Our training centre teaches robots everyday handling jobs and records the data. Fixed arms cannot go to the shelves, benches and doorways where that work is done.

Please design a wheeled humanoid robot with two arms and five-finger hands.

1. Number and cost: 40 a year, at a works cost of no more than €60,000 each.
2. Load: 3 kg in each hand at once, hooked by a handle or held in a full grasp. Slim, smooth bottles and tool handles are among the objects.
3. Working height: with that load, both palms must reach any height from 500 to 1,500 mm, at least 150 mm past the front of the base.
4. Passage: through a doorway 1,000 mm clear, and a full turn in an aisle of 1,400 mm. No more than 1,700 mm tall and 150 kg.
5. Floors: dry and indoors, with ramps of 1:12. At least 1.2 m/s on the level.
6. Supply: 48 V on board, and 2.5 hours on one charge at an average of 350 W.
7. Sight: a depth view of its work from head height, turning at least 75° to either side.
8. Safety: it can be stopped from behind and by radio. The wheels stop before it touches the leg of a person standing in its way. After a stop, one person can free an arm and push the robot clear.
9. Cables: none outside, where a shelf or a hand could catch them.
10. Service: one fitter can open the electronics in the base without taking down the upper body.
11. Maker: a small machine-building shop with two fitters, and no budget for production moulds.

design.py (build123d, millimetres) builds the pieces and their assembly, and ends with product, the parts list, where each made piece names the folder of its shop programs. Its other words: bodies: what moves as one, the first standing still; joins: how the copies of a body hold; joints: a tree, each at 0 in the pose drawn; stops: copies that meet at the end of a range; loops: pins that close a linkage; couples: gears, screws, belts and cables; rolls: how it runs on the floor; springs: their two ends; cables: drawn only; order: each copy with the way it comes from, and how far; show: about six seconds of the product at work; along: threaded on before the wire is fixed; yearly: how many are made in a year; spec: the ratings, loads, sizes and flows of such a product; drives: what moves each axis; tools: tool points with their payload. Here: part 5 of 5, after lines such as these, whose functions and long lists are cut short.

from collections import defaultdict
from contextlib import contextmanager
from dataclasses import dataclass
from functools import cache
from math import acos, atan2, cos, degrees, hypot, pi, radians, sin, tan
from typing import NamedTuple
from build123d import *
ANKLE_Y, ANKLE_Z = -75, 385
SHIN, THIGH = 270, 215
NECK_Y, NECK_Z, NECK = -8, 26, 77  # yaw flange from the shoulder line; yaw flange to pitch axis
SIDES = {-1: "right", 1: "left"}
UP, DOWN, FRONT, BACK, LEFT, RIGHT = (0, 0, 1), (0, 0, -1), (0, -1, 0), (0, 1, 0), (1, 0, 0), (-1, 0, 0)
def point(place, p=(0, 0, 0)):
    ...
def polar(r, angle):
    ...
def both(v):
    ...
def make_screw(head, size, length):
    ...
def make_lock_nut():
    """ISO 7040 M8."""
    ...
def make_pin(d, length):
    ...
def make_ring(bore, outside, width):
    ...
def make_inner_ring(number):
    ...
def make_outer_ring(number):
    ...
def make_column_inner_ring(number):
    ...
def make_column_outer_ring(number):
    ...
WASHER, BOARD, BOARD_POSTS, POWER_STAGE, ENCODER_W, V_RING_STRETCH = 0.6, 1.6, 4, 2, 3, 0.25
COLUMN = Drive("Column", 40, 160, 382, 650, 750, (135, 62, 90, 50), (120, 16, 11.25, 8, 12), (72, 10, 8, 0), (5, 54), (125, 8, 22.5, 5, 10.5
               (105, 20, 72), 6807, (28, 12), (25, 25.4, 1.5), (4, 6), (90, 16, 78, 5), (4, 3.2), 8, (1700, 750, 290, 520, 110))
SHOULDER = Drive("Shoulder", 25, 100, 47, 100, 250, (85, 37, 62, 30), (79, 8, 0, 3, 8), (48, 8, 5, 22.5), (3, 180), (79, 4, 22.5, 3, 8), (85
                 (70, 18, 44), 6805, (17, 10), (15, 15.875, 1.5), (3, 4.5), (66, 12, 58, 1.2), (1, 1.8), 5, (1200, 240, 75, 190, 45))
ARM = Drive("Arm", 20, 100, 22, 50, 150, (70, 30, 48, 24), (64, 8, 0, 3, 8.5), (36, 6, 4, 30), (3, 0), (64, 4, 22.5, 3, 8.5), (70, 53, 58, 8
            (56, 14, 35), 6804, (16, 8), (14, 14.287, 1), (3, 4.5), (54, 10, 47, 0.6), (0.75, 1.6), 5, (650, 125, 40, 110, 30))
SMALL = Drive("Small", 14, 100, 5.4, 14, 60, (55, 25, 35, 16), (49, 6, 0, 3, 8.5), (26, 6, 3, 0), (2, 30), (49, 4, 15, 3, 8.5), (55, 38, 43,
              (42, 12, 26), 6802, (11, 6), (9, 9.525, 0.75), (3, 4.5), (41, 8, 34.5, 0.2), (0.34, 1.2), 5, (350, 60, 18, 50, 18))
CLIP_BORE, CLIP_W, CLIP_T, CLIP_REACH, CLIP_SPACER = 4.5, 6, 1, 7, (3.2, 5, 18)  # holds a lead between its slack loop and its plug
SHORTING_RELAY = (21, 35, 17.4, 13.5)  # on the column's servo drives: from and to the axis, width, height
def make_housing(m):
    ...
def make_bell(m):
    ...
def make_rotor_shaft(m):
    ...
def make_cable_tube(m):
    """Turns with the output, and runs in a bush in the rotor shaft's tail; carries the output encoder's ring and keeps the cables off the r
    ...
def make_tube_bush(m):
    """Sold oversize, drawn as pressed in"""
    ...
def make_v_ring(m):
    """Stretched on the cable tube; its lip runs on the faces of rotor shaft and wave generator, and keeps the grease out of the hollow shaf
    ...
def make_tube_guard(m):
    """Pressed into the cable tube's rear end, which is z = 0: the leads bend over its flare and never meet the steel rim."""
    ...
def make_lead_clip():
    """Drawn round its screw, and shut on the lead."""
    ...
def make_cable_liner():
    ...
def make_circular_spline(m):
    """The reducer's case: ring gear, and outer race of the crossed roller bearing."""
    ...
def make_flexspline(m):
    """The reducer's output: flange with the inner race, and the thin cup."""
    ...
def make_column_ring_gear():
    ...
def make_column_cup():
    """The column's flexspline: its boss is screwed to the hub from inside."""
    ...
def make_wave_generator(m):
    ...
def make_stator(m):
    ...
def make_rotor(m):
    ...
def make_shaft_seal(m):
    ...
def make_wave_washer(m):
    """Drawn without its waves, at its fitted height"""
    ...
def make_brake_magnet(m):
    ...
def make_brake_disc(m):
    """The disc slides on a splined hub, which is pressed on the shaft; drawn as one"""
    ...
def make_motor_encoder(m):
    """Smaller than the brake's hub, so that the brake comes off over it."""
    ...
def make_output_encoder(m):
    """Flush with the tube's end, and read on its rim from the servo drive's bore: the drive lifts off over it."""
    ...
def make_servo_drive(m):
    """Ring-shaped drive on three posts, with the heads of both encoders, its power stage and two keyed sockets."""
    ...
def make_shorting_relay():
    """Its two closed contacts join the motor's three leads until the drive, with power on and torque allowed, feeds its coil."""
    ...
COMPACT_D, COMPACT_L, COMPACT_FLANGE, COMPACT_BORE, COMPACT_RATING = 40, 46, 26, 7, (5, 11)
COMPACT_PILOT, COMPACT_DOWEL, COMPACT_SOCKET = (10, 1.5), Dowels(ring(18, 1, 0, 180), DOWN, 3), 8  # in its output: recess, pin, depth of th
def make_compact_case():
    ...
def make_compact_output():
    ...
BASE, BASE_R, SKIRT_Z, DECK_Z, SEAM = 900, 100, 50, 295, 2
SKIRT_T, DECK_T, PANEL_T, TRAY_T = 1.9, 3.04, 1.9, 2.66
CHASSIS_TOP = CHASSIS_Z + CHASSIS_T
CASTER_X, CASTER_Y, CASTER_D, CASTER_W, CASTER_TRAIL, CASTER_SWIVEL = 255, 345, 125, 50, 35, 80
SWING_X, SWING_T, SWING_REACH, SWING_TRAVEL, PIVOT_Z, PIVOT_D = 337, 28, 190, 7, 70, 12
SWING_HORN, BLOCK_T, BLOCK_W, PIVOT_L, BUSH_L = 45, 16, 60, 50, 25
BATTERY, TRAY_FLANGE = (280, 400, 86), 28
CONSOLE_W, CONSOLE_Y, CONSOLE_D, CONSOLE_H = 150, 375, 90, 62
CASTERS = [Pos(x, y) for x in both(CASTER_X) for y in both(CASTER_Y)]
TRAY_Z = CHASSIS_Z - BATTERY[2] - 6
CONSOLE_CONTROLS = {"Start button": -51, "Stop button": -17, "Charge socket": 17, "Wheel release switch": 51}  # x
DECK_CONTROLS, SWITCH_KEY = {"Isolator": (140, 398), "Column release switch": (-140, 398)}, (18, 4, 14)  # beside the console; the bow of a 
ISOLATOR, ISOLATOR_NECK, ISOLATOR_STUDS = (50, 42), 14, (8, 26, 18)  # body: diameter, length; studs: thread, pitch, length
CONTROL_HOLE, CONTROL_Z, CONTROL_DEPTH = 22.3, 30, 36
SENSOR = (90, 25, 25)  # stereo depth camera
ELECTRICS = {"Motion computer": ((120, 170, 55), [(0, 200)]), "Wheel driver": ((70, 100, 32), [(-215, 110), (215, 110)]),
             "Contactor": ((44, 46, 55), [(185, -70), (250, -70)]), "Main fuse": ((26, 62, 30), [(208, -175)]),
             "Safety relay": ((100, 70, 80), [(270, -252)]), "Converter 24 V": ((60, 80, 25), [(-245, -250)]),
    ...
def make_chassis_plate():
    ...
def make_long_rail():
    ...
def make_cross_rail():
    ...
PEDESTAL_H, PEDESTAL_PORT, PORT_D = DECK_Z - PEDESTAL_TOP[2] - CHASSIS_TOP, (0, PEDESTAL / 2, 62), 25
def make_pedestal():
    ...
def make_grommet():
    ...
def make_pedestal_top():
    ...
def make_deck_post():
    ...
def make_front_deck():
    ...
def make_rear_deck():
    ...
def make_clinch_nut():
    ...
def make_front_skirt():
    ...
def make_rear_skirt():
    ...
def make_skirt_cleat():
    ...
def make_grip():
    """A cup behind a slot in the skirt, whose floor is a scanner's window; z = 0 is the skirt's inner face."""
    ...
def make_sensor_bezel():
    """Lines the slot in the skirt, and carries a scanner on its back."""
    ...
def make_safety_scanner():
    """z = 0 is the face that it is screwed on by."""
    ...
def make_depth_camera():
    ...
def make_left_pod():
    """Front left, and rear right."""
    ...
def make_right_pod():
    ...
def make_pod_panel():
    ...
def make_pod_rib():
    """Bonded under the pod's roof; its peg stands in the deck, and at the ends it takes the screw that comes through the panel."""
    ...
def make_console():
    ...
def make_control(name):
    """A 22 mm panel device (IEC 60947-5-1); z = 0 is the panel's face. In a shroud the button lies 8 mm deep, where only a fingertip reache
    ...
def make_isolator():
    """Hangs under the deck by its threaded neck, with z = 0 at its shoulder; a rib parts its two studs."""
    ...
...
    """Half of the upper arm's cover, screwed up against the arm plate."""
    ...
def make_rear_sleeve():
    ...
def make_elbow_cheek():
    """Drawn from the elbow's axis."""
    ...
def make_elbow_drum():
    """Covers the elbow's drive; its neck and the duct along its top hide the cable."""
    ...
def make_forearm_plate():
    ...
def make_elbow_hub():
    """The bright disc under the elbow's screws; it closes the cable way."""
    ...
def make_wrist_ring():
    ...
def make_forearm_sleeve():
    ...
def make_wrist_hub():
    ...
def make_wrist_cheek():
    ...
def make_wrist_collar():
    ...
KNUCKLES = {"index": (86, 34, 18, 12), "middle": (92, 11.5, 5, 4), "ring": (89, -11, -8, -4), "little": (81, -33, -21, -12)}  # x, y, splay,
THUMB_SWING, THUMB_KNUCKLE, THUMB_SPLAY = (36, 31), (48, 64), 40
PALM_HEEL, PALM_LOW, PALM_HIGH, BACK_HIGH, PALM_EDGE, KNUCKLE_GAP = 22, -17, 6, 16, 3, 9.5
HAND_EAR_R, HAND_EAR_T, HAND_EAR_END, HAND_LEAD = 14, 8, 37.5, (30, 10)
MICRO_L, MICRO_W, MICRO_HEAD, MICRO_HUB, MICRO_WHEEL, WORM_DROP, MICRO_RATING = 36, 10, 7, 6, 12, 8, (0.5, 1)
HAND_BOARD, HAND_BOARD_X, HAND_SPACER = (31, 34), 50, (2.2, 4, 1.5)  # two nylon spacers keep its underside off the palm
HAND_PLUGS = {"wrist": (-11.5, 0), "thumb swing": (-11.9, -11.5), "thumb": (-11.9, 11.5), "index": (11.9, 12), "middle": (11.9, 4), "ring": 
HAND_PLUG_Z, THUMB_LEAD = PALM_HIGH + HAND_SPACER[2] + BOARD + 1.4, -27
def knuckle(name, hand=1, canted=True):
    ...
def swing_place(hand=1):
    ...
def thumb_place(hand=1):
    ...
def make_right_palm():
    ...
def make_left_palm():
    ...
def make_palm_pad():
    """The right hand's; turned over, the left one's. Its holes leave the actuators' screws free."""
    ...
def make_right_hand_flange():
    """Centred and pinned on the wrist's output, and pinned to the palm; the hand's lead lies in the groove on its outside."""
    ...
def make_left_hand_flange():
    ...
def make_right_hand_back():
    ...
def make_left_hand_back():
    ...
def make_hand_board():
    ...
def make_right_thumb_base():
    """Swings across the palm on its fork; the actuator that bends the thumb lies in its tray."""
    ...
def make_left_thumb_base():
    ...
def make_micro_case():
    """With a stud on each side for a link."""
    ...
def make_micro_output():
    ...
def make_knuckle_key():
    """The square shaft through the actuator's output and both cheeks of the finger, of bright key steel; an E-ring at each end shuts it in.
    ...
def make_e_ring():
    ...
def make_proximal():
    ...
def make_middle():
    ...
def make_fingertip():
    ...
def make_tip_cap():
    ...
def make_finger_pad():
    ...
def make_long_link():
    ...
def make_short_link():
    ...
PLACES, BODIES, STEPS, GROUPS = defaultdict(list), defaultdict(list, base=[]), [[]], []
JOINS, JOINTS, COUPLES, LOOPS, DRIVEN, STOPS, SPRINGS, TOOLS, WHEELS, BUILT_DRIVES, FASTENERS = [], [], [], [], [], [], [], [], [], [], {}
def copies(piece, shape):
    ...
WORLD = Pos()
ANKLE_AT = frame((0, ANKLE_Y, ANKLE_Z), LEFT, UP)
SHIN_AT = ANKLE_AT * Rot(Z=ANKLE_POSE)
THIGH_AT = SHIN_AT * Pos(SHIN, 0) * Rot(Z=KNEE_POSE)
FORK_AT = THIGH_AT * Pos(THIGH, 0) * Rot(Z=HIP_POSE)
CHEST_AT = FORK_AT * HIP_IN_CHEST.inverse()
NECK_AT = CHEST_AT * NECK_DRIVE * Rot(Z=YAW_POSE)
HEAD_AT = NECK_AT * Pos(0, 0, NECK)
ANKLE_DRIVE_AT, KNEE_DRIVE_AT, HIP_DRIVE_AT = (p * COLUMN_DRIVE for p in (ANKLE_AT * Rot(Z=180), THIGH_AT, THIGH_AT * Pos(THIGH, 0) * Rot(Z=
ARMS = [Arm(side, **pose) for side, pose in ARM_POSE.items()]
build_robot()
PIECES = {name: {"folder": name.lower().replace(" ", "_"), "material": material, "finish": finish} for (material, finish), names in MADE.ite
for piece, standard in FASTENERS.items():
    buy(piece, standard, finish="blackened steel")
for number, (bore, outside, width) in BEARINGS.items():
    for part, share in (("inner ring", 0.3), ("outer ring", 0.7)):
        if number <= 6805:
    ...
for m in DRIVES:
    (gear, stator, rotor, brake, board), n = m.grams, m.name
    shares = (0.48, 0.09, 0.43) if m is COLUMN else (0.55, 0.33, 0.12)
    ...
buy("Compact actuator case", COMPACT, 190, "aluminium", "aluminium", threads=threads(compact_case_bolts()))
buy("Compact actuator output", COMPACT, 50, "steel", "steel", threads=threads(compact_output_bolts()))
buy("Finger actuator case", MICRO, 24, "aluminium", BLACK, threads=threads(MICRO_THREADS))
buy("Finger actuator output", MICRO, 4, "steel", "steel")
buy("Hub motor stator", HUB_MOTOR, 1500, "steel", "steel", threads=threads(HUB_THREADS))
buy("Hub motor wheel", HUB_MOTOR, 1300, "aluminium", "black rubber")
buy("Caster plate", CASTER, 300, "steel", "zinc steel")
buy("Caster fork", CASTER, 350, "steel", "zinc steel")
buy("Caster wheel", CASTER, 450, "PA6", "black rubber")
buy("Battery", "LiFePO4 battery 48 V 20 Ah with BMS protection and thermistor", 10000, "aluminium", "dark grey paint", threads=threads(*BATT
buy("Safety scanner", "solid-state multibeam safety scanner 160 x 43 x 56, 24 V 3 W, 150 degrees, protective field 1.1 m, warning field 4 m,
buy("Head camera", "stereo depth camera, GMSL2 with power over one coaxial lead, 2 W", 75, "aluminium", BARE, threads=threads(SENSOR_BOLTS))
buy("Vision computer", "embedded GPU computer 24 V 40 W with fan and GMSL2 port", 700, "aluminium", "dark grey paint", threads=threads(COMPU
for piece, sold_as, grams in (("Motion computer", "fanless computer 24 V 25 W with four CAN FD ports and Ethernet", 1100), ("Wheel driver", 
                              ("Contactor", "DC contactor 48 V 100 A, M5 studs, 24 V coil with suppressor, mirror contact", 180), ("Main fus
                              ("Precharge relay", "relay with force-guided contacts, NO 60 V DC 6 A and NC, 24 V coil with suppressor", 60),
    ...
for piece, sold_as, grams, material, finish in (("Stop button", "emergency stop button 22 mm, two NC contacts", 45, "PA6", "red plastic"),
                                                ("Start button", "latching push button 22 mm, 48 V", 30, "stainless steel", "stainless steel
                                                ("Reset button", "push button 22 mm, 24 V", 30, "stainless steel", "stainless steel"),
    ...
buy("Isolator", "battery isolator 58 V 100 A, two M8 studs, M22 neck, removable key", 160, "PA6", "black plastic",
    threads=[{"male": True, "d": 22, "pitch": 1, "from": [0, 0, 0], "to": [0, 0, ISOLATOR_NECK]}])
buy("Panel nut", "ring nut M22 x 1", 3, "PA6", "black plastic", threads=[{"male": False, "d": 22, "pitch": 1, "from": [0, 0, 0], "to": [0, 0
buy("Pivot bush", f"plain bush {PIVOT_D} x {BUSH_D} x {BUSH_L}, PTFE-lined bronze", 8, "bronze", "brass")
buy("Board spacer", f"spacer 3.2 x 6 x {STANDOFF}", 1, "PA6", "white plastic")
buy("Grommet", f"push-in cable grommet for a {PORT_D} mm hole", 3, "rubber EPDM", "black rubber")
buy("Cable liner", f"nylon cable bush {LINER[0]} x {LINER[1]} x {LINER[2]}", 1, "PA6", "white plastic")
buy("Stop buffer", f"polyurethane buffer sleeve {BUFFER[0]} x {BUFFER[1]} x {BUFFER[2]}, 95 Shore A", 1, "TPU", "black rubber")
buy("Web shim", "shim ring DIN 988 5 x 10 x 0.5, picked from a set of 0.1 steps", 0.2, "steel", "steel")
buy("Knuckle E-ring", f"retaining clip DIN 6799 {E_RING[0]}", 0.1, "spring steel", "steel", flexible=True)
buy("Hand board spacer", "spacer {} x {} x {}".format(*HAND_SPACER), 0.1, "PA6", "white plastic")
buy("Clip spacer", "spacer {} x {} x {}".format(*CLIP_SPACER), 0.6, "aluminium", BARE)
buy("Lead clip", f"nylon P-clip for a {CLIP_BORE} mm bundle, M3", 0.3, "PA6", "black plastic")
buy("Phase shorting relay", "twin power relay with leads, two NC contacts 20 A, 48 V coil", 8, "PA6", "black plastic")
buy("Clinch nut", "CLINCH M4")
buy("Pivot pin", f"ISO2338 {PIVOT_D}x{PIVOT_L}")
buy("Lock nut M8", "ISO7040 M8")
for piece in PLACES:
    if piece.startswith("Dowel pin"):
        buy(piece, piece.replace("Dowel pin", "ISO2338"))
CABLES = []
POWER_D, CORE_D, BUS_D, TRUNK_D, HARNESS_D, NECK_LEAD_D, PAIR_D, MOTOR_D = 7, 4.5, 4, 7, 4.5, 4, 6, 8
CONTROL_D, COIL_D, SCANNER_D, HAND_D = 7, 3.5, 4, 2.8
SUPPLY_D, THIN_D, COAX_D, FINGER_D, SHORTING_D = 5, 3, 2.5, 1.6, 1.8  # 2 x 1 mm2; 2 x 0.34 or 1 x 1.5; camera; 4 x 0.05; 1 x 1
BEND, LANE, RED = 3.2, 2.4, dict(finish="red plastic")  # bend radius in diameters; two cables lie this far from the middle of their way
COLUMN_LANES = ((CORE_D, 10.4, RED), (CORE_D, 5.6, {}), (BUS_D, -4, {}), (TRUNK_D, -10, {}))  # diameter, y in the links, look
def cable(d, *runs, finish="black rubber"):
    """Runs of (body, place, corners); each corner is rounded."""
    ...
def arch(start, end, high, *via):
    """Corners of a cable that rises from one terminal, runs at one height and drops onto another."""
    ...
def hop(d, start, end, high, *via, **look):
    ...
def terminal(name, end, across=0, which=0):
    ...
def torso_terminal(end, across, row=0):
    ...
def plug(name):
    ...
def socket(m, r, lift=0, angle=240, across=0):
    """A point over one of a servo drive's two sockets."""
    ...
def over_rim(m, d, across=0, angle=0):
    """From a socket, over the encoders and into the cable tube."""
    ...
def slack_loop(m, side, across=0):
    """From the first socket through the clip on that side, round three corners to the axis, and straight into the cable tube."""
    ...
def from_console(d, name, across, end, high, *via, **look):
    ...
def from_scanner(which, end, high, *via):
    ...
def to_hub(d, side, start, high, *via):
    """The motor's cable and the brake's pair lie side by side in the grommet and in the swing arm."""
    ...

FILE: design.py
def wire_power():
    post = lambda x, y: ((x, -BATTERY[1] / 2 - 12, TRAY_Z + BATTERY[2] - 15), (x, y, TRAY_Z + BATTERY[2] - 15))
    for d, x, y, end, high, via, look in ((POWER_D, 15, -236, terminal("Main fuse", -1), 240, [], RED), (POWER_D, -15, -236, plug("bus minus"), 225, [(-130, -200)], {}),
                                          (CORE_D, -25, -275, terminal("Fuse block", -1, -10), 222, [], {})):
        start, foot = post(x, y)
        cable(d, ("base", WORLD, start, *arch(foot, end, high, *via)), **look)
    (x, y), level = DECK_CONTROLS["Isolator"], DECK_Z - DECK_T - ISOLATOR[1] - 6
    for side, end, lane in ((-1, terminal("Main fuse", 1), [(92, 290), (92, -40), (150, -115), (190, -118)]), (1, terminal("Contactor", -1), [(102, 280), (102, 20)])):
        stud = x + side * ISOLATOR_STUDS[1] / 2
        cable(POWER_D, ("base", WORLD, (stud, y - ISOLATOR_STUDS[0] / 2, level), (stud, y - 50, level), *((*p, 262) for p in (*lane, end[:2])), end), **RED)
    hop(POWER_D, terminal("Contactor", 1), terminal("Contactor", 1, which=1), 255, **RED)
    hop(POWER_D, terminal("Contactor", -1, which=1), plug("bus plus"), 270, (150, -200), (-150, -200), (-205, -165), **RED)
    hop(THIN_D, terminal("Contactor", 1, 8, 1), terminal("Precharge resistor", -1), 246, **RED)
    hop(THIN_D, terminal("Precharge resistor", 1), terminal("Precharge relay", 1, 4), 240, (285, -10), (285, -110), **RED)
    hop(THIN_D, terminal("Precharge relay", 1, -4), terminal("Contactor", -1, 8, 1), 240, **RED)
    hop(CORE_D, terminal("Contactor", -1, -12), terminal("Fuse block", 1, 10), 248, **RED)
    from_console(PAIR_D, "Charge socket", 0, terminal("Fuse block", -1, 10), 274, (215, 250), (305, 150), (305, -260))
    hop(SUPPLY_D, terminal("Fuse block", 1, -10), terminal("Converter 24 V", -1, 18), 279, (63, -270))
    from_console(THIN_D, "Start button", 0, terminal("Converter 24 V", -1, -18), 262, (-130, 325), (-215, 325), (-305, 150), (-305, -230))
    hop(SUPPLY_D, terminal("Converter 24 V", 1, -18), terminal("Signal block", 1, -18), 270, (-295, -150), (-295, 60))
    hop(SUPPLY_D, plug("hands"), terminal("Converter 12 V", -1, -18), 242, (-285, -20), (-285, 150))
    hop(SUPPLY_D, terminal("Converter 12 V", 1, 18), terminal("Signal block", 1, -10.5), 225, (-180, 250))
    hop(PAIR_D, plug("brake"), terminal("Brake resistor", -1), 275, (-160, -70), (-160, 48), (150, 48), (150, 160))
    hop(TRUNK_D, terminal("Signal block", 1, 17), terminal("Motion computer", 1, -45), 252)


def wire_stop_circuit():
    hop(CONTROL_D, terminal("Safety relay", 1, -42), terminal("Signal block", 1, -3.5), 281, (170, -207), (-140, -207), (-140, 60), (-108, 85), (-108, 240))
    hop(SUPPLY_D, terminal("Converter 24 V", 1, 18), terminal("Safety relay", -1, -42), 286, (150, -232))
    hop(COIL_D, terminal("Safety relay", 1, -28), terminal("Contactor", -1, 14), 278)
    hop(COIL_D, terminal("Safety relay", 1, -4), terminal("Contactor", -1, 14, 1), 278)
    hop(COIL_D, terminal("Safety relay", 1, -15), terminal("Precharge relay", -1), 266)
    from_console(BUS_D, "Stop button", -3, terminal("Radio stop receiver", 1), 284, (130, 270))
    (first, last), back = (CONSOLE_CONTROLS[name] + 3 for name in ("Stop button", "Wheel release switch")), CONSOLE_Y + CONSOLE_D / 2 - CONTROL_DEPTH
    cable(COIL_D, ("base", WORLD, *((x, y, DECK_Z + CONTROL_Z + 7) for x, y in ((first, back), (first, back - 12), (last, back - 12), (last, back)))))
    hop(BUS_D, terminal("Radio stop receiver", -1, -10), terminal("Tilt sensor", -1), 286, (200, 62), (-200, 62))
    hop(BUS_D, terminal("Radio stop receiver", -1, 10), terminal("Safety relay", 1, 10), 284, (290, -110))
    hop(SCANNER_D, terminal("Safety relay", 1, 2), terminal("Motion computer", -1, 25), 268, (275, -110), (283, 30), (240, 38), (60, 38))
    from_scanner(0, terminal("Safety relay", -1, -28), 275, (-330, -330), (200, -330))
    from_scanner(1, terminal("Safety relay", 1, 42), 275)
    from_scanner(2, terminal("Safety relay", -1, 0), 275, (200, -360))
    from_scanner(3, terminal("Safety relay", 1, 28), 281, (345, 0), (330, -120))
    from_scanner(4, terminal("Safety relay", -1, -14), 281, (-345, 0), (-325, -340), (200, -340))
    from_scanner(5, terminal("Safety relay", 1, 19), 279, (-35, 336), (230, 345), (297, 250), (300, -100))


def wire_releases():
    hop(BUS_D, terminal("Fuse block", 1), terminal("Signal block", -1, -15), 290, (-150, -195), (-150, 150))
    hop(THIN_D, (*DECK_CONTROLS["Column release switch"], DECK_Z - CONTROL_DEPTH), terminal("Signal block", 1, 3), 230)
    from_console(THIN_D, "Wheel release switch", -4, terminal("Signal block", 1, 7.5), 235, (-125, 325))
    from_console(THIN_D, "Wheel release switch", 2, terminal("Wheel brake relay", 1, 0), 245)
    hop(THIN_D, terminal("Wheel driver", 1, 18, 0), terminal("Wheel brake relay", -1, -6), 256, (-150, 172), (185, 172))
    hop(THIN_D, terminal("Wheel driver", 1, -18, 1), terminal("Wheel brake relay", -1, -2), 230)
    to_hub(THIN_D, -1, terminal("Wheel brake relay", -1, 2), 255, (207, 72), (-270, 72))
    to_hub(THIN_D, 1, terminal("Wheel brake relay", -1, 6), 255, (270, 120))


def wire_wheels():
    hop(PAIR_D, plug("right wheel"), terminal("Wheel driver", -1, 18, 0), 229)
    hop(PAIR_D, plug("left wheel"), terminal("Wheel driver", -1, -18, 1), 243, (-205, 20), (-160, 16), (150, 12), (160, 40))
    hop(BUS_D, terminal("Signal block", -1, -9), terminal("Wheel driver", 1, 0, 0), 242, (-135, 175))
    hop(BUS_D, terminal("Signal block", -1, -3), terminal("Wheel driver", 1, 0, 1), 268)
    to_hub(MOTOR_D, -1, terminal("Wheel driver", -1, -18, 0), 232)
    to_hub(MOTOR_D, 1, terminal("Wheel driver", -1, 18, 1), 232)


def wire_column():
    """Cores and bus go in by one socket of each drive and out by the other; the trunk passes over both."""
    level, out, side_entry, edge = CHASSIS_TOP + PEDESTAL_PORT[2], -CHEEK_IN - 30, TRUNK_X + 2.5, COLUMN.brake[0] / 2 - 3
    hole_y, hole_z = FORK_FRONT - FORK_DEPTH / 2, -CHEEK_IN - 17
    starts = ((plug("column plus"), 221, (-5, 66)), (plug("column minus"), 215, (-8, 58)), (terminal("Signal block", -1, 10), 248, (6, 85)), (terminal("Signal block", -1, 4), 240, (-12, 78)))
    for k, ((d, y, look), (start, high, via)) in enumerate(zip(COLUMN_LANES, starts)):
        z, (u, v) = TRUNK_X - 2.3 if k == 3 else side_entry, ((5.6, -2.5), (2, -6), (4, 4.5), (-3.5, 2.5))[k]
        rise = ("base", WORLD, start, (*start[:2], high), *([(-155, -60, high), (-140, 50, high)] if k < 2 else []), (*via, high), (u, 25, level + v), (u, -20, level + v), (z, ANKLE_Y - y, level + v))
        shin = ("shin", SHIN_AT, (0, y, -RING_OUT), (0, y, out), (66, y - 37, out), (SHIN - 66, y - 37, out), (SHIN, y, out), (SHIN, y, -RING_OUT))
        leg = ("torso", FORK_AT, (0, y, -RING_OUT), (0, y, out), (72, hole_y - 10 + y, out), (114, hole_y + y, hole_z))
        port = tuple(point(HIP_IN_CHEST, (FORK_TOP + 15, hole_y + y, hole_z)))
        block = ("torso", CHEST_AT, *arch(port, torso_terminal(-1, (-7.6, -2.8, 1.7, 7.4)[k]), -128 + 6.4 * k))
        if k == 3:
            cable(d, rise, ("base", ANKLE_AT, (0, y, z)), shin[:2] + shin[3:-1], ("thigh", THIGH_AT, (0, y, z), (THIGH, y, z)), leg[:2] + leg[3:], block)
            continue
        inner, facing = (socket(COLUMN, 19, across=across[k]) for across in ((-10, 9, -3), (10, -9, -1)))
        cable(d, rise, ("base", ANKLE_AT, (-edge, y, z)), **look)
        cable(d, ("base", ANKLE_DRIVE_AT, inner), shin, ("thigh", KNEE_DRIVE_AT, facing), **look)
        cable(d, ("thigh", THIGH_AT, (edge, y, z), (THIGH - edge, y, z)), **look)
        cable(d, ("thigh", HIP_DRIVE_AT, inner), leg, block, **look)


def wire_torso():
    start = torso_terminal(1, 8, -2.5)
    cable(SUPPLY_D, ("torso", CHEST_AT, start, (*start[:2], -128), (-COMPUTER[0] / 2, start[1] - 20, -128)))
    for arm in ARMS:
        for y in both(LANE):
            start, over = torso_terminal(1, 2.4 * arm.side - 5.6, arm.side * y), socket(SHOULDER, 24 + 0.6 * y, 26, across=y)
            cable(HARNESS_D, ("torso", CHEST_AT, start, (*start[:2], -88 - 6 * arm.side - y)),
                  ("torso", CHEST_AT * pitch_drive(arm.side), (-72, *over[1:]), over, socket(SHOULDER, 24 + 0.6 * y, across=y)))
    start = torso_terminal(1, 2, -2.5)
    cable(NECK_LEAD_D, ("torso", CHEST_AT, start, (*start[:2], -102)), ("torso", CHEST_AT * NECK_DRIVE, socket(SMALL, 14, 30), socket(SMALL, 14)))
    back, behind, end = BACK_PANEL_Y - CONTROL_DEPTH, BACK_Y + BACK_T + 5, torso_terminal(1, 3, 2.5)
    cable(BUS_D, ("torso", CHEST_AT, (0, back, BACK_PANEL_Z), (0, behind, BACK_PANEL_Z), (-15, behind, -92), (-25, 36, -96), (*end[:2], -112), end))
    x = BACK_CONTROLS["Reset button"]
    cable(THIN_D, ("torso", CHEST_AT, *((u, y, BACK_PANEL_Z) for u, y in ((x, back), (x, back - 10), (x / 6, back - 10), (x / 6, back)))))
    for (x, y, z), across in zip(ARM_RELEASES, both(5)):
        end = BLOCK_AT[0] + across, BLOCK_AT[1] + TERMINALS[1] / 2, FLOOR_Z + FLOOR_T + TERMINALS[2] - 8
        cable(THIN_D, ("torso", CHEST_AT, (x, y - CONTROL_DEPTH, z), (x, behind, z), (x / 2, behind, -95), (x / 2, behind, end[2] + across / 2),
                       (end[0], behind - 10 - across, end[2] + across / 2), end))


def wire_head():
    case, top, y = CHEST_AT * NECK_DRIVE, FLOOR_Z + FLOOR_T + COMPUTER[2], 1.3
    cable(NECK_LEAD_D, ("torso", case, *slack_loop(SMALL, 1, y)), ("neck", NECK_AT, (0, y, 8), (0, y, 26)), ("head", HEAD_AT, (4, 6, -34), (4, 0, -COMPACT_D / 2)))
    y = -2  # the coax's 6 mm plug is threaded first
    cable(COAX_D, ("torso", CHEST_AT, (0, NECK_Y + 34, top), (0, NECK_Y + 34, top + 8), (0, NECK_Y + y, top + 40), (0, NECK_Y + y, 0)), ("neck", NECK_AT, (0, y, 12), (0, y, 26)),
          ("head", HEAD_AT, (-6, -28, -22), (-6, -28, 20), (-6, -18, 70), (-6, -22, BAR_Z + BAR_T + 12), tuple(point(HEAD_CAMERA, (-6, SENSOR[1] / 2, 12)))))


def wire_arm(arm):
    yoke, band, upper, fore, wrist = (f"{arm.name} {link}" for link in ("shoulder", "shoulder band", "upper arm", "forearm", "wrist"))
    roll, twist, elbow, turn, d = arm.band * ROLL_DRIVE, arm.upper * TWIST_DRIVE, arm.elbow * ELBOW_DRIVE, arm.fore * TURN_DRIVE, HARNESS_D
    groove, duct, lane, end = ROLL_FACE - YOKE_T + 2.6, DRUM_D / 2 + 0.7, ELBOW_IN - ELBOW_RING_T - 3.5, DRUM_END - 4.4
    for side in SIDES:
        y, z = side * LANE, -arm.side * side * LANE
        cable(d, ("torso", CHEST_AT * pitch_drive(arm.side), *slack_loop(SHOULDER, side, y)),
              (yoke, arm.yoke, (HUB_REACH, 0, z), (HUB_OUTER + 5, 0, z), (HUB_OUTER + 5, -30, z), (YOKE_STEP + 8, groove, z), (0, groove, z)), (band, roll, *over_rim(SHOULDER, d, y)[::-1]))
        cable(d, (band, roll, socket(SHOULDER, 20, 1, across=y), socket(SHOULDER, 29, 8, across=y)), (band, arm.band, (y, 58, -50), (y, 0, -72), (y, 0, TWIST_FACE)),
              (upper, twist, *slack_loop(ARM, side, y)[::-1]))
        cable(d, (upper, twist, socket(ARM, 18, across=y), socket(ARM, 18, 25, across=y)), (upper, arm.elbow, (0, -y, 68), (0, -y, duct), (end, -y, duct), (end, -y, 21)),
              (upper, elbow, socket(ARM, 12.5, 2, 0, -y)))
    cable(d, (upper, elbow, *over_rim(ARM, d, angle=240)), (fore, arm.fore, (-25, 0, 0), (lane, 0, 0), (lane, -1.2, -62)), (fore, turn, socket(SMALL, 14, 16), socket(SMALL, 14)))
    cable(d, (fore, turn, *slack_loop(SMALL, 1)), (wrist, arm.cheek, (0, 0, 5), (0, 0, WRIST_RISE - COMPACT_D / 2)))


def wire_hand(arm):
    mirrored = lambda *path: (f"{arm.name} hand", arm.hand, *((x, -arm.side * y, z) for x, y, z in path))
    ear, z = 1.4 - BEND_FACE - HAND_EAR_T, HAND_PLUG_Z
    on_board = lambda name, out=0: (HAND_BOARD_X + HAND_PLUGS[name][0] + out, HAND_PLUGS[name][1], z)
    cable(HAND_D, mirrored((0, COMPACT_SOCKET - BEND_FACE, 0), (0, ear, 0), (14, ear, 0), (HAND_LEAD[0] + 1, ear, HAND_LEAD[1]), (HAND_LEAD[0] + 1.5, -2, z), on_board("wrist")))
    for finger in KNUCKLES:
        x, y, _ = point(knuckle(finger), (-KNUCKLE_GAP - 4, 0, 0))
        cable(FINGER_D, mirrored(on_board(finger), on_board(finger, 6), (x, y, MICRO_W / 2 + 1)))
    x, y, _ = point(swing_place(), (-22, 0, 0))
    cable(FINGER_D, mirrored(on_board("thumb swing"), (x - 3, -9, z - 1), (x - 3, y, MICRO_W / 2 + 0.8)))
    x, y, _ = point(thumb_place(), (THUMB_LEAD, 0, 0))
    cable(FINGER_D, mirrored(on_board("thumb"), (THUMB_SWING[0] - 2.5, 12, z), (THUMB_SWING[0] - 2.5, 26, z + 2)),
          (f"{arm.name} thumb base", *mirrored((x + 4, y - 9, 15), (x, y, 13), (x, y, MICRO_W / 2))[1:]))


def wire_drives():
    for m, body, case in BUILT_DRIVES:
        _, rear, _, brake, _ = m.stations
        for start, end in zip(m.leads(3 - rear), m.leads(-brake - BOARD_POSTS)):
            cable(m.phase[1], (body, case, start, end))
        cable(1.5, (body, case, (m.brake[2] / 2, 0, -brake), (m.brake[2] / 2, 0, -brake - BOARD_POSTS)))
        if m is COLUMN:  # the shorting relay's coil pair, and its three leads to the motor's terminals on the power stage
            z = -brake - BOARD_POSTS - BOARD - POWER_STAGE - SHORTING_D / 2
            for k, end in enumerate([(*polar(26, 112), z), *m.leads(z)]):
                cable(SHORTING_D, (body, case, (-SHORTING_RELAY[0] - 2 - 3.3 * k, SHORTING_RELAY[2] / 2, z), end))


wire_power()
wire_stop_circuit()
wire_releases()
wire_wheels()
wire_column()
wire_torso()
wire_head()
wire_drives()
for arm in ARMS:
    wire_arm(arm)
    wire_hand(arm)

if __name__ == "__main__":
    assembly = Compound(children=[
        *copies("Chassis plate", make_chassis_plate()),  # Chassis plate
        *copies("Pedestal", make_pedestal()),  # Pedestal
        *copies("Pedestal top", make_pedestal_top()),  # Pedestal top
        *copies("Long rail", make_long_rail()),  # Long rail
        *copies("Cross rail", make_cross_rail()),  # Cross rail
        *copies("Grommet", make_grommet()),  # Grommet
        *copies("Caster plate", make_caster_plate()),  # Caster plate
        *copies("Caster fork", make_caster_fork()),  # Caster fork
        *copies("Caster wheel", make_caster_wheel()),  # Caster wheel
        *copies("Lock nut M8", make_lock_nut()),  # Lock nut M8
        *copies("Spring guide", make_spring_guide()),  # Spring guide
        *copies("Wheel spring", make_wheel_spring()),  # Wheel spring
        *copies("Swing arm", make_swing_arm()),  # Swing arm
        *copies("Pivot bush", make_ring(PIVOT_D + 0.05, BUSH_D, BUSH_L)),  # Pivot bush
        *copies("Hub motor stator", make_hub_stator()),  # Hub motor stator
        *copies("Hub motor wheel", make_hub_wheel()),  # Hub motor wheel
        *copies("Pivot pin", make_pin(PIVOT_D, PIVOT_L)),  # Pivot pin
        *copies("Pivot block", make_pivot_block()),  # Pivot block
        *copies("Deck post", make_deck_post()),  # Deck post
        *copies("Battery tray", make_battery_tray()),  # Battery tray
        *copies("Motion computer", make_electric(ELECTRICS["Motion computer"][0])),  # Motion computer
        *copies("Wheel driver", make_electric(ELECTRICS["Wheel driver"][0])),  # Wheel driver
        *copies("Contactor", make_electric(ELECTRICS["Contactor"][0])),  # Contactor
        *copies("Main fuse", make_electric(ELECTRICS["Main fuse"][0])),  # Main fuse
        *copies("Safety relay", make_electric(ELECTRICS["Safety relay"][0])),  # Safety relay
        *copies("Converter 24 V", make_electric(ELECTRICS["Converter 24 V"][0])),  # Converter 24 V
        *copies("Converter 12 V", make_electric(ELECTRICS["Converter 12 V"][0])),  # Converter 12 V
        *copies("Brake resistor", make_electric(ELECTRICS["Brake resistor"][0])),  # Brake resistor
        *copies("Fuse block", make_electric(ELECTRICS["Fuse block"][0])),  # Fuse block
        *copies("Precharge resistor", make_electric(ELECTRICS["Precharge resistor"][0])),  # Precharge resistor
        *copies("Signal block", make_electric(ELECTRICS["Signal block"][0])),  # Signal block
        *copies("Radio stop receiver", make_electric(ELECTRICS["Radio stop receiver"][0])),  # Radio stop receiver
        *copies("Tilt sensor", make_electric(ELECTRICS["Tilt sensor"][0])),  # Tilt sensor
        *copies("Precharge relay", make_electric(ELECTRICS["Precharge relay"][0])),  # Precharge relay
        *copies("Wheel brake relay", make_electric(ELECTRICS["Wheel brake relay"][0])),  # Wheel brake relay
        *copies("Board spacer", make_spacer()),  # Board spacer
        *copies("Power board", make_power_board()),  # Power board
        *copies("Column motor housing", make_housing(COLUMN)),  # Column motor housing
        *copies("Column shaft seal", make_shaft_seal(COLUMN)),  # Column shaft seal
        *copies("Bearing 6807 inner ring", make_inner_ring(6807)),  # Bearing 6807 inner ring
        *copies("Bearing 6807 outer ring", make_outer_ring(6807)),  # Bearing 6807 outer ring
        *copies("Column motor stator", make_stator(COLUMN)),  # Column motor stator
        *copies("Column rotor shaft", make_rotor_shaft(COLUMN)),  # Column rotor shaft
        *copies("Column tube bush", make_tube_bush(COLUMN)),  # Column tube bush
        *copies("Column motor rotor", make_rotor(COLUMN)),  # Column motor rotor
        *copies("Column wave generator", make_wave_generator(COLUMN)),  # Column wave generator
        *copies("Column end bell", make_bell(COLUMN)),  # Column end bell
        *copies("Column wave washer", make_wave_washer(COLUMN)),  # Column wave washer
        *copies("Column brake magnet", make_brake_magnet(COLUMN)),  # Column brake magnet
        *copies("Column brake disc", make_brake_disc(COLUMN)),  # Column brake disc
        *copies("Column motor encoder ring", make_motor_encoder(COLUMN)),  # Column motor encoder ring
        *copies("Column reducer case", make_column_ring_gear()),  # Column reducer case
        *copies("Column flexspline", make_column_cup()),  # Column flexspline
        *copies("Column cable tube", make_cable_tube(COLUMN)),  # Column cable tube
        *copies("Column V-ring", make_v_ring(COLUMN)),  # Column V-ring
        *copies("Column output encoder ring", make_output_encoder(COLUMN)),  # Column output encoder ring
        *copies("Column servo drive", make_servo_drive(COLUMN)),  # Column servo drive
        *copies("Drum sleeve", make_drum_sleeve()),  # Drum sleeve
        *copies("Ankle drive bracket", make_ankle_drive_bracket()),  # Ankle drive bracket
        *copies("Ankle idler bracket", make_ankle_idler_bracket()),  # Ankle idler bracket
        *copies("Bearing 6810 inner ring", make_column_inner_ring(IDLER)),  # Bearing 6810 inner ring
        *copies("Bearing 6810 outer ring", make_column_outer_ring(IDLER)),  # Bearing 6810 outer ring
        *copies("Bearing 9008 inner ring", make_column_inner_ring(ROLLER)),  # Bearing 9008 inner ring
        *copies("Bearing 9008 outer ring", make_column_outer_ring(ROLLER)),  # Bearing 9008 outer ring

        *copies("Bearing spacer", make_bearing_spacer()),  # Bearing spacer
        *copies("Phase shorting relay", make_shorting_relay()),  # Phase shorting relay
        *copies("Foot plate", make_foot_plate()),  # Foot plate
        *copies("Column hub", make_column_hub()),  # Column hub
        *copies("Shin cheek", make_shin_cheek()),  # Shin cheek
        *copies("Thigh drive cheek", make_thigh_drive_cheek()),  # Thigh drive cheek
        *copies("Thigh web", make_thigh_web()),  # Thigh web
        *copies("Web shim", make_web_shim()),  # Web shim
        *copies("Thigh idler cheek", make_thigh_idler_cheek()),  # Thigh idler cheek
        *copies("Shin web", make_shin_web()),  # Shin web
        *copies("Stop buffer", make_ring(*BUFFER)),  # Stop buffer
        *copies("Idler stub", make_idler_stub()),  # Idler stub
        *copies("Left fork leg", make_left_fork_leg()),  # Left fork leg
        *copies("Fork bridge", make_fork_bridge()),  # Fork bridge
        *copies("Right fork leg", make_right_fork_leg()),  # Right fork leg
        *copies("Shin cover", make_shin_cover()),  # Shin cover
        *copies("Shin cap", make_column_cap()),  # Shin cap
        *copies("Right fork cover", make_right_fork_cover()),  # Right fork cover
        *copies("Fork cap", make_column_cap()),  # Fork cap
        *copies("Left fork cover", make_left_fork_cover()),  # Left fork cover
        *copies("Battery", make_battery()),  # Battery
        *copies("Front skirt", make_front_skirt()),  # Front skirt
        *copies("Skirt cleat", make_skirt_cleat()),  # Skirt cleat
        *copies("Grip", make_grip()),  # Grip
        *copies("Sensor bezel", make_sensor_bezel()),  # Sensor bezel
        *copies("Safety scanner", make_safety_scanner()),  # Safety scanner
        *copies("Rear skirt", make_rear_skirt()),  # Rear skirt
        *copies("Front deck", make_front_deck()),  # Front deck
        *copies("Clinch nut", make_clinch_nut()),  # Clinch nut
        *copies("Rear deck", make_rear_deck()),  # Rear deck
        *copies("Console", make_console()),  # Console
        *copies("Start button", make_control("Start button")),  # Start button
        *copies("Panel nut", make_control_nut()),  # Panel nut
        *copies("Stop button", make_control("Stop button")),  # Stop button
        *copies("Charge socket", make_control("Charge socket")),  # Charge socket
        *copies("Isolator", make_isolator()),  # Isolator
        *copies("Wheel release switch", make_control("Wheel release switch")),  # Wheel release switch
        *copies("Column release switch", make_control("Column release switch")),  # Column release switch
        *copies("Pod panel", make_pod_panel()),  # Pod panel
        *copies("Pod rib", make_pod_rib()),  # Pod rib
        *copies("Left pod", make_left_pod()),  # Left pod
        *copies("Right pod", make_right_pod()),  # Right pod
        *copies("Torso floor", make_torso_floor()),  # Torso floor
        *copies("Torso side", make_torso_side()),  # Torso side
        *copies("Vision computer", make_vision_computer()),  # Vision computer
        *copies("Terminal block", make_electric(TERMINALS)),  # Terminal block
        *copies("Torso back", make_torso_back()),  # Torso back
        *copies("Shoulder motor housing", make_housing(SHOULDER)),  # Shoulder motor housing
        *copies("Shoulder shaft seal", make_shaft_seal(SHOULDER)),  # Shoulder shaft seal
        *copies("Bearing 6805 inner ring", make_inner_ring(6805)),  # Bearing 6805 inner ring
        *copies("Bearing 6805 outer ring", make_outer_ring(6805)),  # Bearing 6805 outer ring
        *copies("Shoulder motor stator", make_stator(SHOULDER)),  # Shoulder motor stator
        *copies("Shoulder rotor shaft", make_rotor_shaft(SHOULDER)),  # Shoulder rotor shaft
        *copies("Shoulder tube bush", make_tube_bush(SHOULDER)),  # Shoulder tube bush
        *copies("Shoulder motor rotor", make_rotor(SHOULDER)),  # Shoulder motor rotor
        *copies("Shoulder wave generator", make_wave_generator(SHOULDER)),  # Shoulder wave generator
        *copies("Shoulder end bell", make_bell(SHOULDER)),  # Shoulder end bell
        *copies("Shoulder wave washer", make_wave_washer(SHOULDER)),  # Shoulder wave washer
        *copies("Shoulder brake magnet", make_brake_magnet(SHOULDER)),  # Shoulder brake magnet
        *copies("Shoulder brake disc", make_brake_disc(SHOULDER)),  # Shoulder brake disc
        *copies("Shoulder motor encoder ring", make_motor_encoder(SHOULDER)),  # Shoulder motor encoder ring
        *copies("Shoulder reducer case", make_circular_spline(SHOULDER)),  # Shoulder reducer case
        *copies("Shoulder flexspline", make_flexspline(SHOULDER)),  # Shoulder flexspline
        *copies("Shoulder cable tube", make_cable_tube(SHOULDER)),  # Shoulder cable tube
        *copies("Shoulder V-ring", make_v_ring(SHOULDER)),  # Shoulder V-ring
        *copies("Shoulder output encoder ring", make_output_encoder(SHOULDER)),  # Shoulder output encoder ring
        *copies("Shoulder servo drive", make_servo_drive(SHOULDER)),  # Shoulder servo drive
        *copies("Small motor housing", make_housing(SMALL)),  # Small motor housing
        *copies("Small shaft seal", make_shaft_seal(SMALL)),  # Small shaft seal
        *copies("Bearing 6802 inner ring", make_inner_ring(6802)),  # Bearing 6802 inner ring
        *copies("Bearing 6802 outer ring", make_outer_ring(6802)),  # Bearing 6802 outer ring
        *copies("Small motor stator", make_stator(SMALL)),  # Small motor stator
        *copies("Small rotor shaft", make_rotor_shaft(SMALL)),  # Small rotor shaft
        *copies("Small tube bush", make_tube_bush(SMALL)),  # Small tube bush
        *copies("Small motor rotor", make_rotor(SMALL)),  # Small motor rotor
        *copies("Small wave generator", make_wave_generator(SMALL)),  # Small wave generator
        *copies("Small end bell", make_bell(SMALL)),  # Small end bell
        *copies("Small wave washer", make_wave_washer(SMALL)),  # Small wave washer
        *copies("Small brake magnet", make_brake_magnet(SMALL)),  # Small brake magnet
        *copies("Small brake disc", make_brake_disc(SMALL)),  # Small brake disc
        *copies("Small motor encoder ring", make_motor_encoder(SMALL)),  # Small motor encoder ring
        *copies("Small reducer case", make_circular_spline(SMALL)),  # Small reducer case
        *copies("Small flexspline", make_flexspline(SMALL)),  # Small flexspline
        *copies("Small cable tube", make_cable_tube(SMALL)),  # Small cable tube
        *copies("Small V-ring", make_v_ring(SMALL)),  # Small V-ring
        *copies("Small output encoder ring", make_output_encoder(SMALL)),  # Small output encoder ring
        *copies("Small servo drive", make_servo_drive(SMALL)),  # Small servo drive
        *copies("Neck shelf", make_neck_shelf()),  # Neck shelf
        *copies("Neck tray", make_neck_tray()),  # Neck tray
        *copies("Neck base", make_neck_base()),  # Neck base
        *copies("Cable liner", make_cable_liner()),  # Cable liner
        *copies("Neck cheek", make_neck_cheek()),  # Neck cheek
        *copies("Head post", make_head_post()),  # Head post
        *copies("Compact actuator case", make_compact_case()),  # Compact actuator case
        *copies("Compact actuator output", make_compact_output()),  # Compact actuator output
        *copies("Neck sleeve", make_neck_sleeve()),  # Neck sleeve
        *copies("Head bar", make_head_bar()),  # Head bar
        *copies("Head camera", make_depth_camera()),  # Head camera
        *copies("Right face shell", make_right_face_shell()),  # Right face shell
        *copies("Right brow shell", make_right_brow_shell()),  # Right brow shell
        *copies("Right nape shell", make_right_nape_shell()),  # Right nape shell
        *copies("Ear", make_ear()),  # Ear
        *copies("Left face shell", make_left_face_shell()),  # Left face shell
        *copies("Left brow shell", make_left_brow_shell()),  # Left brow shell
        *copies("Left nape shell", make_left_nape_shell()),  # Left nape shell
        *copies("Visor", make_visor()),  # Visor
        *copies("Shoulder hub", make_shoulder_hub()),  # Shoulder hub
        *copies("Shoulder cheek", make_shoulder_cheek()),  # Shoulder cheek
        *copies("Arm motor housing", make_housing(ARM)),  # Arm motor housing
        *copies("Arm shaft seal", make_shaft_seal(ARM)),  # Arm shaft seal
        *copies("Bearing 6804 inner ring", make_inner_ring(6804)),  # Bearing 6804 inner ring
        *copies("Bearing 6804 outer ring", make_outer_ring(6804)),  # Bearing 6804 outer ring
        *copies("Arm motor stator", make_stator(ARM)),  # Arm motor stator
        *copies("Arm rotor shaft", make_rotor_shaft(ARM)),  # Arm rotor shaft
        *copies("Arm tube bush", make_tube_bush(ARM)),  # Arm tube bush
        *copies("Arm motor rotor", make_rotor(ARM)),  # Arm motor rotor
        *copies("Arm wave generator", make_wave_generator(ARM)),  # Arm wave generator
        *copies("Arm end bell", make_bell(ARM)),  # Arm end bell
        *copies("Arm wave washer", make_wave_washer(ARM)),  # Arm wave washer
        *copies("Arm brake magnet", make_brake_magnet(ARM)),  # Arm brake magnet
        *copies("Arm brake disc", make_brake_disc(ARM)),  # Arm brake disc
        *copies("Arm motor encoder ring", make_motor_encoder(ARM)),  # Arm motor encoder ring
        *copies("Arm reducer case", make_circular_spline(ARM)),  # Arm reducer case
        *copies("Arm flexspline", make_flexspline(ARM)),  # Arm flexspline
        *copies("Arm cable tube", make_cable_tube(ARM)),  # Arm cable tube
        *copies("Arm V-ring", make_v_ring(ARM)),  # Arm V-ring
        *copies("Arm output encoder ring", make_output_encoder(ARM)),  # Arm output encoder ring
        *copies("Arm servo drive", make_servo_drive(ARM)),  # Arm servo drive
        *copies("Shoulder tube guard", make_tube_guard(SHOULDER)),  # Shoulder tube guard
        *copies("Arm tube guard", make_tube_guard(ARM)),  # Arm tube guard
        *copies("Small tube guard", make_tube_guard(SMALL)),  # Small tube guard
        *copies("Clip spacer", make_ring(*CLIP_SPACER)),  # Clip spacer
        *copies("Lead clip", make_lead_clip()),  # Lead clip
        *copies("Arm cuff", make_arm_cuff()),  # Arm cuff
        *copies("Gap ring", make_gap_ring()),  # Gap ring
        *copies("Shoulder band", make_shoulder_band()),  # Shoulder band
        *copies("Arm plate", make_arm_plate()),  # Arm plate
        *copies("Elbow cheek", make_elbow_cheek()),  # Elbow cheek
        *copies("Front shoulder cap", make_front_cap()),  # Front shoulder cap
        *copies("Rear shoulder cap", make_rear_cap()),  # Rear shoulder cap
        *copies("Elbow drum", make_elbow_drum()),  # Elbow drum
        *copies("Front arm sleeve", make_front_sleeve()),  # Front arm sleeve
        *copies("Rear arm sleeve", make_rear_sleeve()),  # Rear arm sleeve
        *copies("Forearm plate", make_forearm_plate()),  # Forearm plate
        *copies("Elbow hub", make_elbow_hub()),  # Elbow hub
        *copies("Forearm sleeve", make_forearm_sleeve()),  # Forearm sleeve
        *copies("Wrist ring", make_wrist_ring()),  # Wrist ring
        *copies("Wrist hub", make_wrist_hub()),  # Wrist hub
        *copies("Wrist cheek", make_wrist_cheek()),  # Wrist cheek
        *copies("Wrist collar", make_wrist_collar()),  # Wrist collar
        *copies("Right palm", make_right_palm()),  # Right palm
        *copies("Right hand flange", make_right_hand_flange()),  # Right hand flange
        *copies("Fingertip", make_fingertip()),  # Fingertip
        *copies("Fingertip cap", make_tip_cap()),  # Fingertip cap
        *copies("Short finger link", make_short_link()),  # Short finger link
        *copies("Finger middle", make_middle()),  # Finger middle
        *copies("Finger pad", make_finger_pad()),  # Finger pad
        *copies("Long finger link", make_long_link()),  # Long finger link
        *copies("Finger actuator case", make_micro_case()),  # Finger actuator case
        *copies("Finger actuator output", make_micro_output()),  # Finger actuator output
        *copies("Finger proximal", make_proximal()),  # Finger proximal
        *copies("Knuckle key", make_knuckle_key()),  # Knuckle key
        *copies("Knuckle E-ring", make_e_ring()),  # Knuckle E-ring
        *copies("Hand board spacer", make_ring(*HAND_SPACER)),  # Hand board spacer
        *copies("Right thumb base", make_right_thumb_base()),  # Right thumb base
        *copies("Palm pad", make_palm_pad()),  # Palm pad
        *copies("Hand board", make_hand_board()),  # Hand board
        *copies("Right hand back", make_right_hand_back()),  # Right hand back
        *copies("Left palm", make_left_palm()),  # Left palm
        *copies("Left hand flange", make_left_hand_flange()),  # Left hand flange
        *copies("Left thumb base", make_left_thumb_base()),  # Left thumb base
        *copies("Left hand back", make_left_hand_back()),  # Left hand back
        *copies("Lower back plate", make_chest_plate(way=1, upper=False)),  # Lower back plate
        *copies("Upper back plate", make_chest_plate(way=1, upper=True)),  # Upper back plate
        *copies("Lower right back shell", make_chest_flank(way=1, upper=False, side=-1)),  # Lower right back shell
        *copies("Upper right back shell", make_chest_flank(way=1, upper=True, side=-1)),  # Upper right back shell
        *copies("Lower left back shell", make_chest_flank(way=1, upper=False, side=1)),  # Lower left back shell
        *copies("Upper left back shell", make_chest_flank(way=1, upper=True, side=1)),  # Upper left back shell
        *copies("Shoulder ring", make_shoulder_ring()),  # Shoulder ring
        *copies("Reset button", make_control("Reset button")),  # Reset button
        *copies("Brake release button", make_control("Brake release button")),  # Brake release button
        *copies("Lower chest plate", make_chest_plate(way=-1, upper=False)),  # Lower chest plate
        *copies("Upper chest plate", make_chest_plate(way=-1, upper=True)),  # Upper chest plate
        *copies("Lower right chest shell", make_chest_flank(way=-1, upper=False, side=-1)),  # Lower right chest shell
        *copies("Upper right chest shell", make_chest_flank(way=-1, upper=True, side=-1)),  # Upper right chest shell
        *copies("Lower left chest shell", make_chest_flank(way=-1, upper=False, side=1)),  # Lower left chest shell
        *copies("Upper left chest shell", make_chest_flank(way=-1, upper=True, side=1)),  # Upper left chest shell
        *copies("Dowel pin 2x4", make_pin(2, 4)),  # Dowel pin 2x4
        *copies("Dowel pin 2x6", make_pin(2, 6)),  # Dowel pin 2x6
        *copies("Dowel pin 2x16", make_pin(2, 16)),  # Dowel pin 2x16
        *copies("Dowel pin 3x8", make_pin(3, 8)),  # Dowel pin 3x8
        *copies("Dowel pin 4x10", make_pin(4, 10)),  # Dowel pin 4x10
        *copies("Dowel pin 5x14", make_pin(5, 14)),  # Dowel pin 5x14
        *copies("Button screw M3x8, thread lock", make_screw("ISO7380", 3, 8)),  # Button screw M3x8, thread lock
        *copies("Button screw M5x12, thread lock", make_screw("ISO7380", 5, 12)),  # Button screw M5x12, thread lock
        *copies("Button screw M10x30", make_screw("ISO7380", 10, 30)),  # Button screw M10x30
        *copies("Cap screw M2x6", make_screw("ISO4762", 2, 6)),  # Cap screw M2x6
        *copies("Cap screw M2x8", make_screw("ISO4762", 2, 8)),  # Cap screw M2x8
        *copies("Cap screw M3x10", make_screw("ISO4762", 3, 10)),  # Cap screw M3x10
        *copies("Cap screw M3x16", make_screw("ISO4762", 3, 16)),  # Cap screw M3x16
        *copies("Cap screw M3x20", make_screw("ISO4762", 3, 20)),  # Cap screw M3x20
        *copies("Cap screw M3x25", make_screw("ISO4762", 3, 25)),  # Cap screw M3x25
        *copies("Cap screw M3x30", make_screw("ISO4762", 3, 30)),  # Cap screw M3x30
        *copies("Cap screw M3x35", make_screw("ISO4762", 3, 35)),  # Cap screw M3x35
        *copies("Cap screw M3x40", make_screw("ISO4762", 3, 40)),  # Cap screw M3x40
        *copies("Cap screw M3x45", make_screw("ISO4762", 3, 45)),  # Cap screw M3x45
        *copies("Cap screw M4x8", make_screw("ISO4762", 4, 8)),  # Cap screw M4x8
        *copies("Cap screw M4x10, thread lock", make_screw("ISO4762", 4, 10)),  # Cap screw M4x10, thread lock
        *copies("Cap screw M4x12", make_screw("ISO4762", 4, 12)),  # Cap screw M4x12
        *copies("Cap screw M4x12, thread lock", make_screw("ISO4762", 4, 12)),  # Cap screw M4x12, thread lock
        *copies("Cap screw M4x16", make_screw("ISO4762", 4, 16)),  # Cap screw M4x16
        *copies("Cap screw M4x20", make_screw("ISO4762", 4, 20)),  # Cap screw M4x20
        *copies("Cap screw M5x12, thread lock", make_screw("ISO4762", 5, 12)),  # Cap screw M5x12, thread lock
        *copies("Cap screw M5x16", make_screw("ISO4762", 5, 16)),  # Cap screw M5x16
        *copies("Cap screw M5x20", make_screw("ISO4762", 5, 20)),  # Cap screw M5x20
        *copies("Cap screw M5x25", make_screw("ISO4762", 5, 25)),  # Cap screw M5x25
        *copies("Cap screw M5x65", make_screw("ISO4762", 5, 65)),  # Cap screw M5x65
        *copies("Cap screw M6x10, thread lock", make_screw("ISO4762", 6, 10)),  # Cap screw M6x10, thread lock
        *copies("Cap screw M6x12, thread lock", make_screw("ISO4762", 6, 12)),  # Cap screw M6x12, thread lock
        *copies("Cap screw M6x16", make_screw("ISO4762", 6, 16)),  # Cap screw M6x16
        *copies("Cap screw M6x20", make_screw("ISO4762", 6, 20)),  # Cap screw M6x20
        *copies("Cap screw M6x40", make_screw("ISO4762", 6, 40)),  # Cap screw M6x40
        *copies("Cap screw M8x10, thread lock", make_screw("ISO4762", 8, 10)),  # Cap screw M8x10, thread lock
        *copies("Cap screw M8x16, thread lock", make_screw("ISO4762", 8, 16)),  # Cap screw M8x16, thread lock
        *copies("Cap screw M8x20", make_screw("ISO4762", 8, 20)),  # Cap screw M8x20
        *copies("Cap screw M8x20, thread lock", make_screw("ISO4762", 8, 20)),  # Cap screw M8x20, thread lock
        *copies("Cap screw M8x25", make_screw("ISO4762", 8, 25)),  # Cap screw M8x25
        *copies("Cap screw M8x75", make_screw("ISO4762", 8, 75)),  # Cap screw M8x75
        *copies("Cap screw M10x16, thread lock", make_screw("ISO4762", 10, 16)),  # Cap screw M10x16, thread lock
        *copies("Countersunk screw M3x10", make_screw("ISO10642", 3, 10)),  # Countersunk screw M3x10
        *copies("Tapping screw 2.9x16", make_screw("TAPPING", 2.9, 16)),  # Tapping screw 2.9x16
        *copies("Tapping screw 3.5x13", make_screw("TAPPING", 3.5, 13)),  # Tapping screw 3.5x13
        *copies("Tapping screw 3.5x16", make_screw("TAPPING", 3.5, 16)),  # Tapping screw 3.5x16
    ])

ARM_MOVES = lambda side, **angles: {f"{SIDES[side]} {joint.replace('_', ' ')}": angle for joint, angle in angles.items()}
GRASP = lambda side, angle: {**{f"{SIDES[side]} {finger} finger": angle for finger in KNUCKLES}, f"{SIDES[side]} thumb swing": angle / 2, f"{SIDES[side]} thumb": angle / 5}
CASTER_MOVES = lambda joint, angle: {f"caster {joint} {k + 1}": angle for k in range(len(CASTERS))}

product = {
    "name": "Wheeled dual-arm humanoid robot",
    "yearly": 40,
    "pieces": PIECES,
    "bodies": dict(BODIES),
    "joins": JOINS,
    "joints": JOINTS,
    "stops": STOPS,
    "loops": LOOPS,
    "couples": COUPLES,
    "springs": SPRINGS,
    "drives": DRIVEN,
    "tools": TOOLS,
    "cables": CABLES,
    "rolls": {"along": FRONT, "wheels": WHEELS},  # it also steers, by the difference of its wheels
    "order": GROUPS + STEPS[0],
    "show": [
        {"move": {"roll": 40, **CASTER_MOVES("swivel", CASTER_SWIVEL - 180)}, "seconds": 0.4},
        {"move": {"roll": 300, **CASTER_MOVES("wheel", -238), "neck pitch": 20, **ARM_MOVES(-1, shoulder_pitch=-65, elbow=-10, forearm_twist=30),
                  **ARM_MOVES(1, shoulder_pitch=-59, elbow=-10, forearm_twist=23)}, "seconds": 1.3},
        {"move": {"ankle": 6, "knee": -4, "hip": 16, **ARM_MOVES(-1, shoulder_roll=-6, wrist_bend=20), **ARM_MOVES(1, arm_twist=-12, wrist_bend=20)}, "seconds": 1},
        {"move": {**GRASP(-1, 48), **GRASP(1, 48)}, "seconds": 0.7},
        {"move": {"ankle": 33, "knee": -70, "hip": 37, "neck pitch": 0, **ARM_MOVES(-1, shoulder_pitch=-50, elbow=15), **ARM_MOVES(1, shoulder_pitch=-44, elbow=15)}, "seconds": 1.7},
        {"move": {"neck yaw": -40, **ARM_MOVES(-1, shoulder_roll=35, arm_twist=-35, forearm_twist=-50), **ARM_MOVES(1, shoulder_roll=20, forearm_twist=80), **GRASP(-1, 0)}, "seconds": 1.3},
    ],
    "spec": {"grams": 125000, "volts": 48, "watts": 350, "run_hours": 2.5},
}
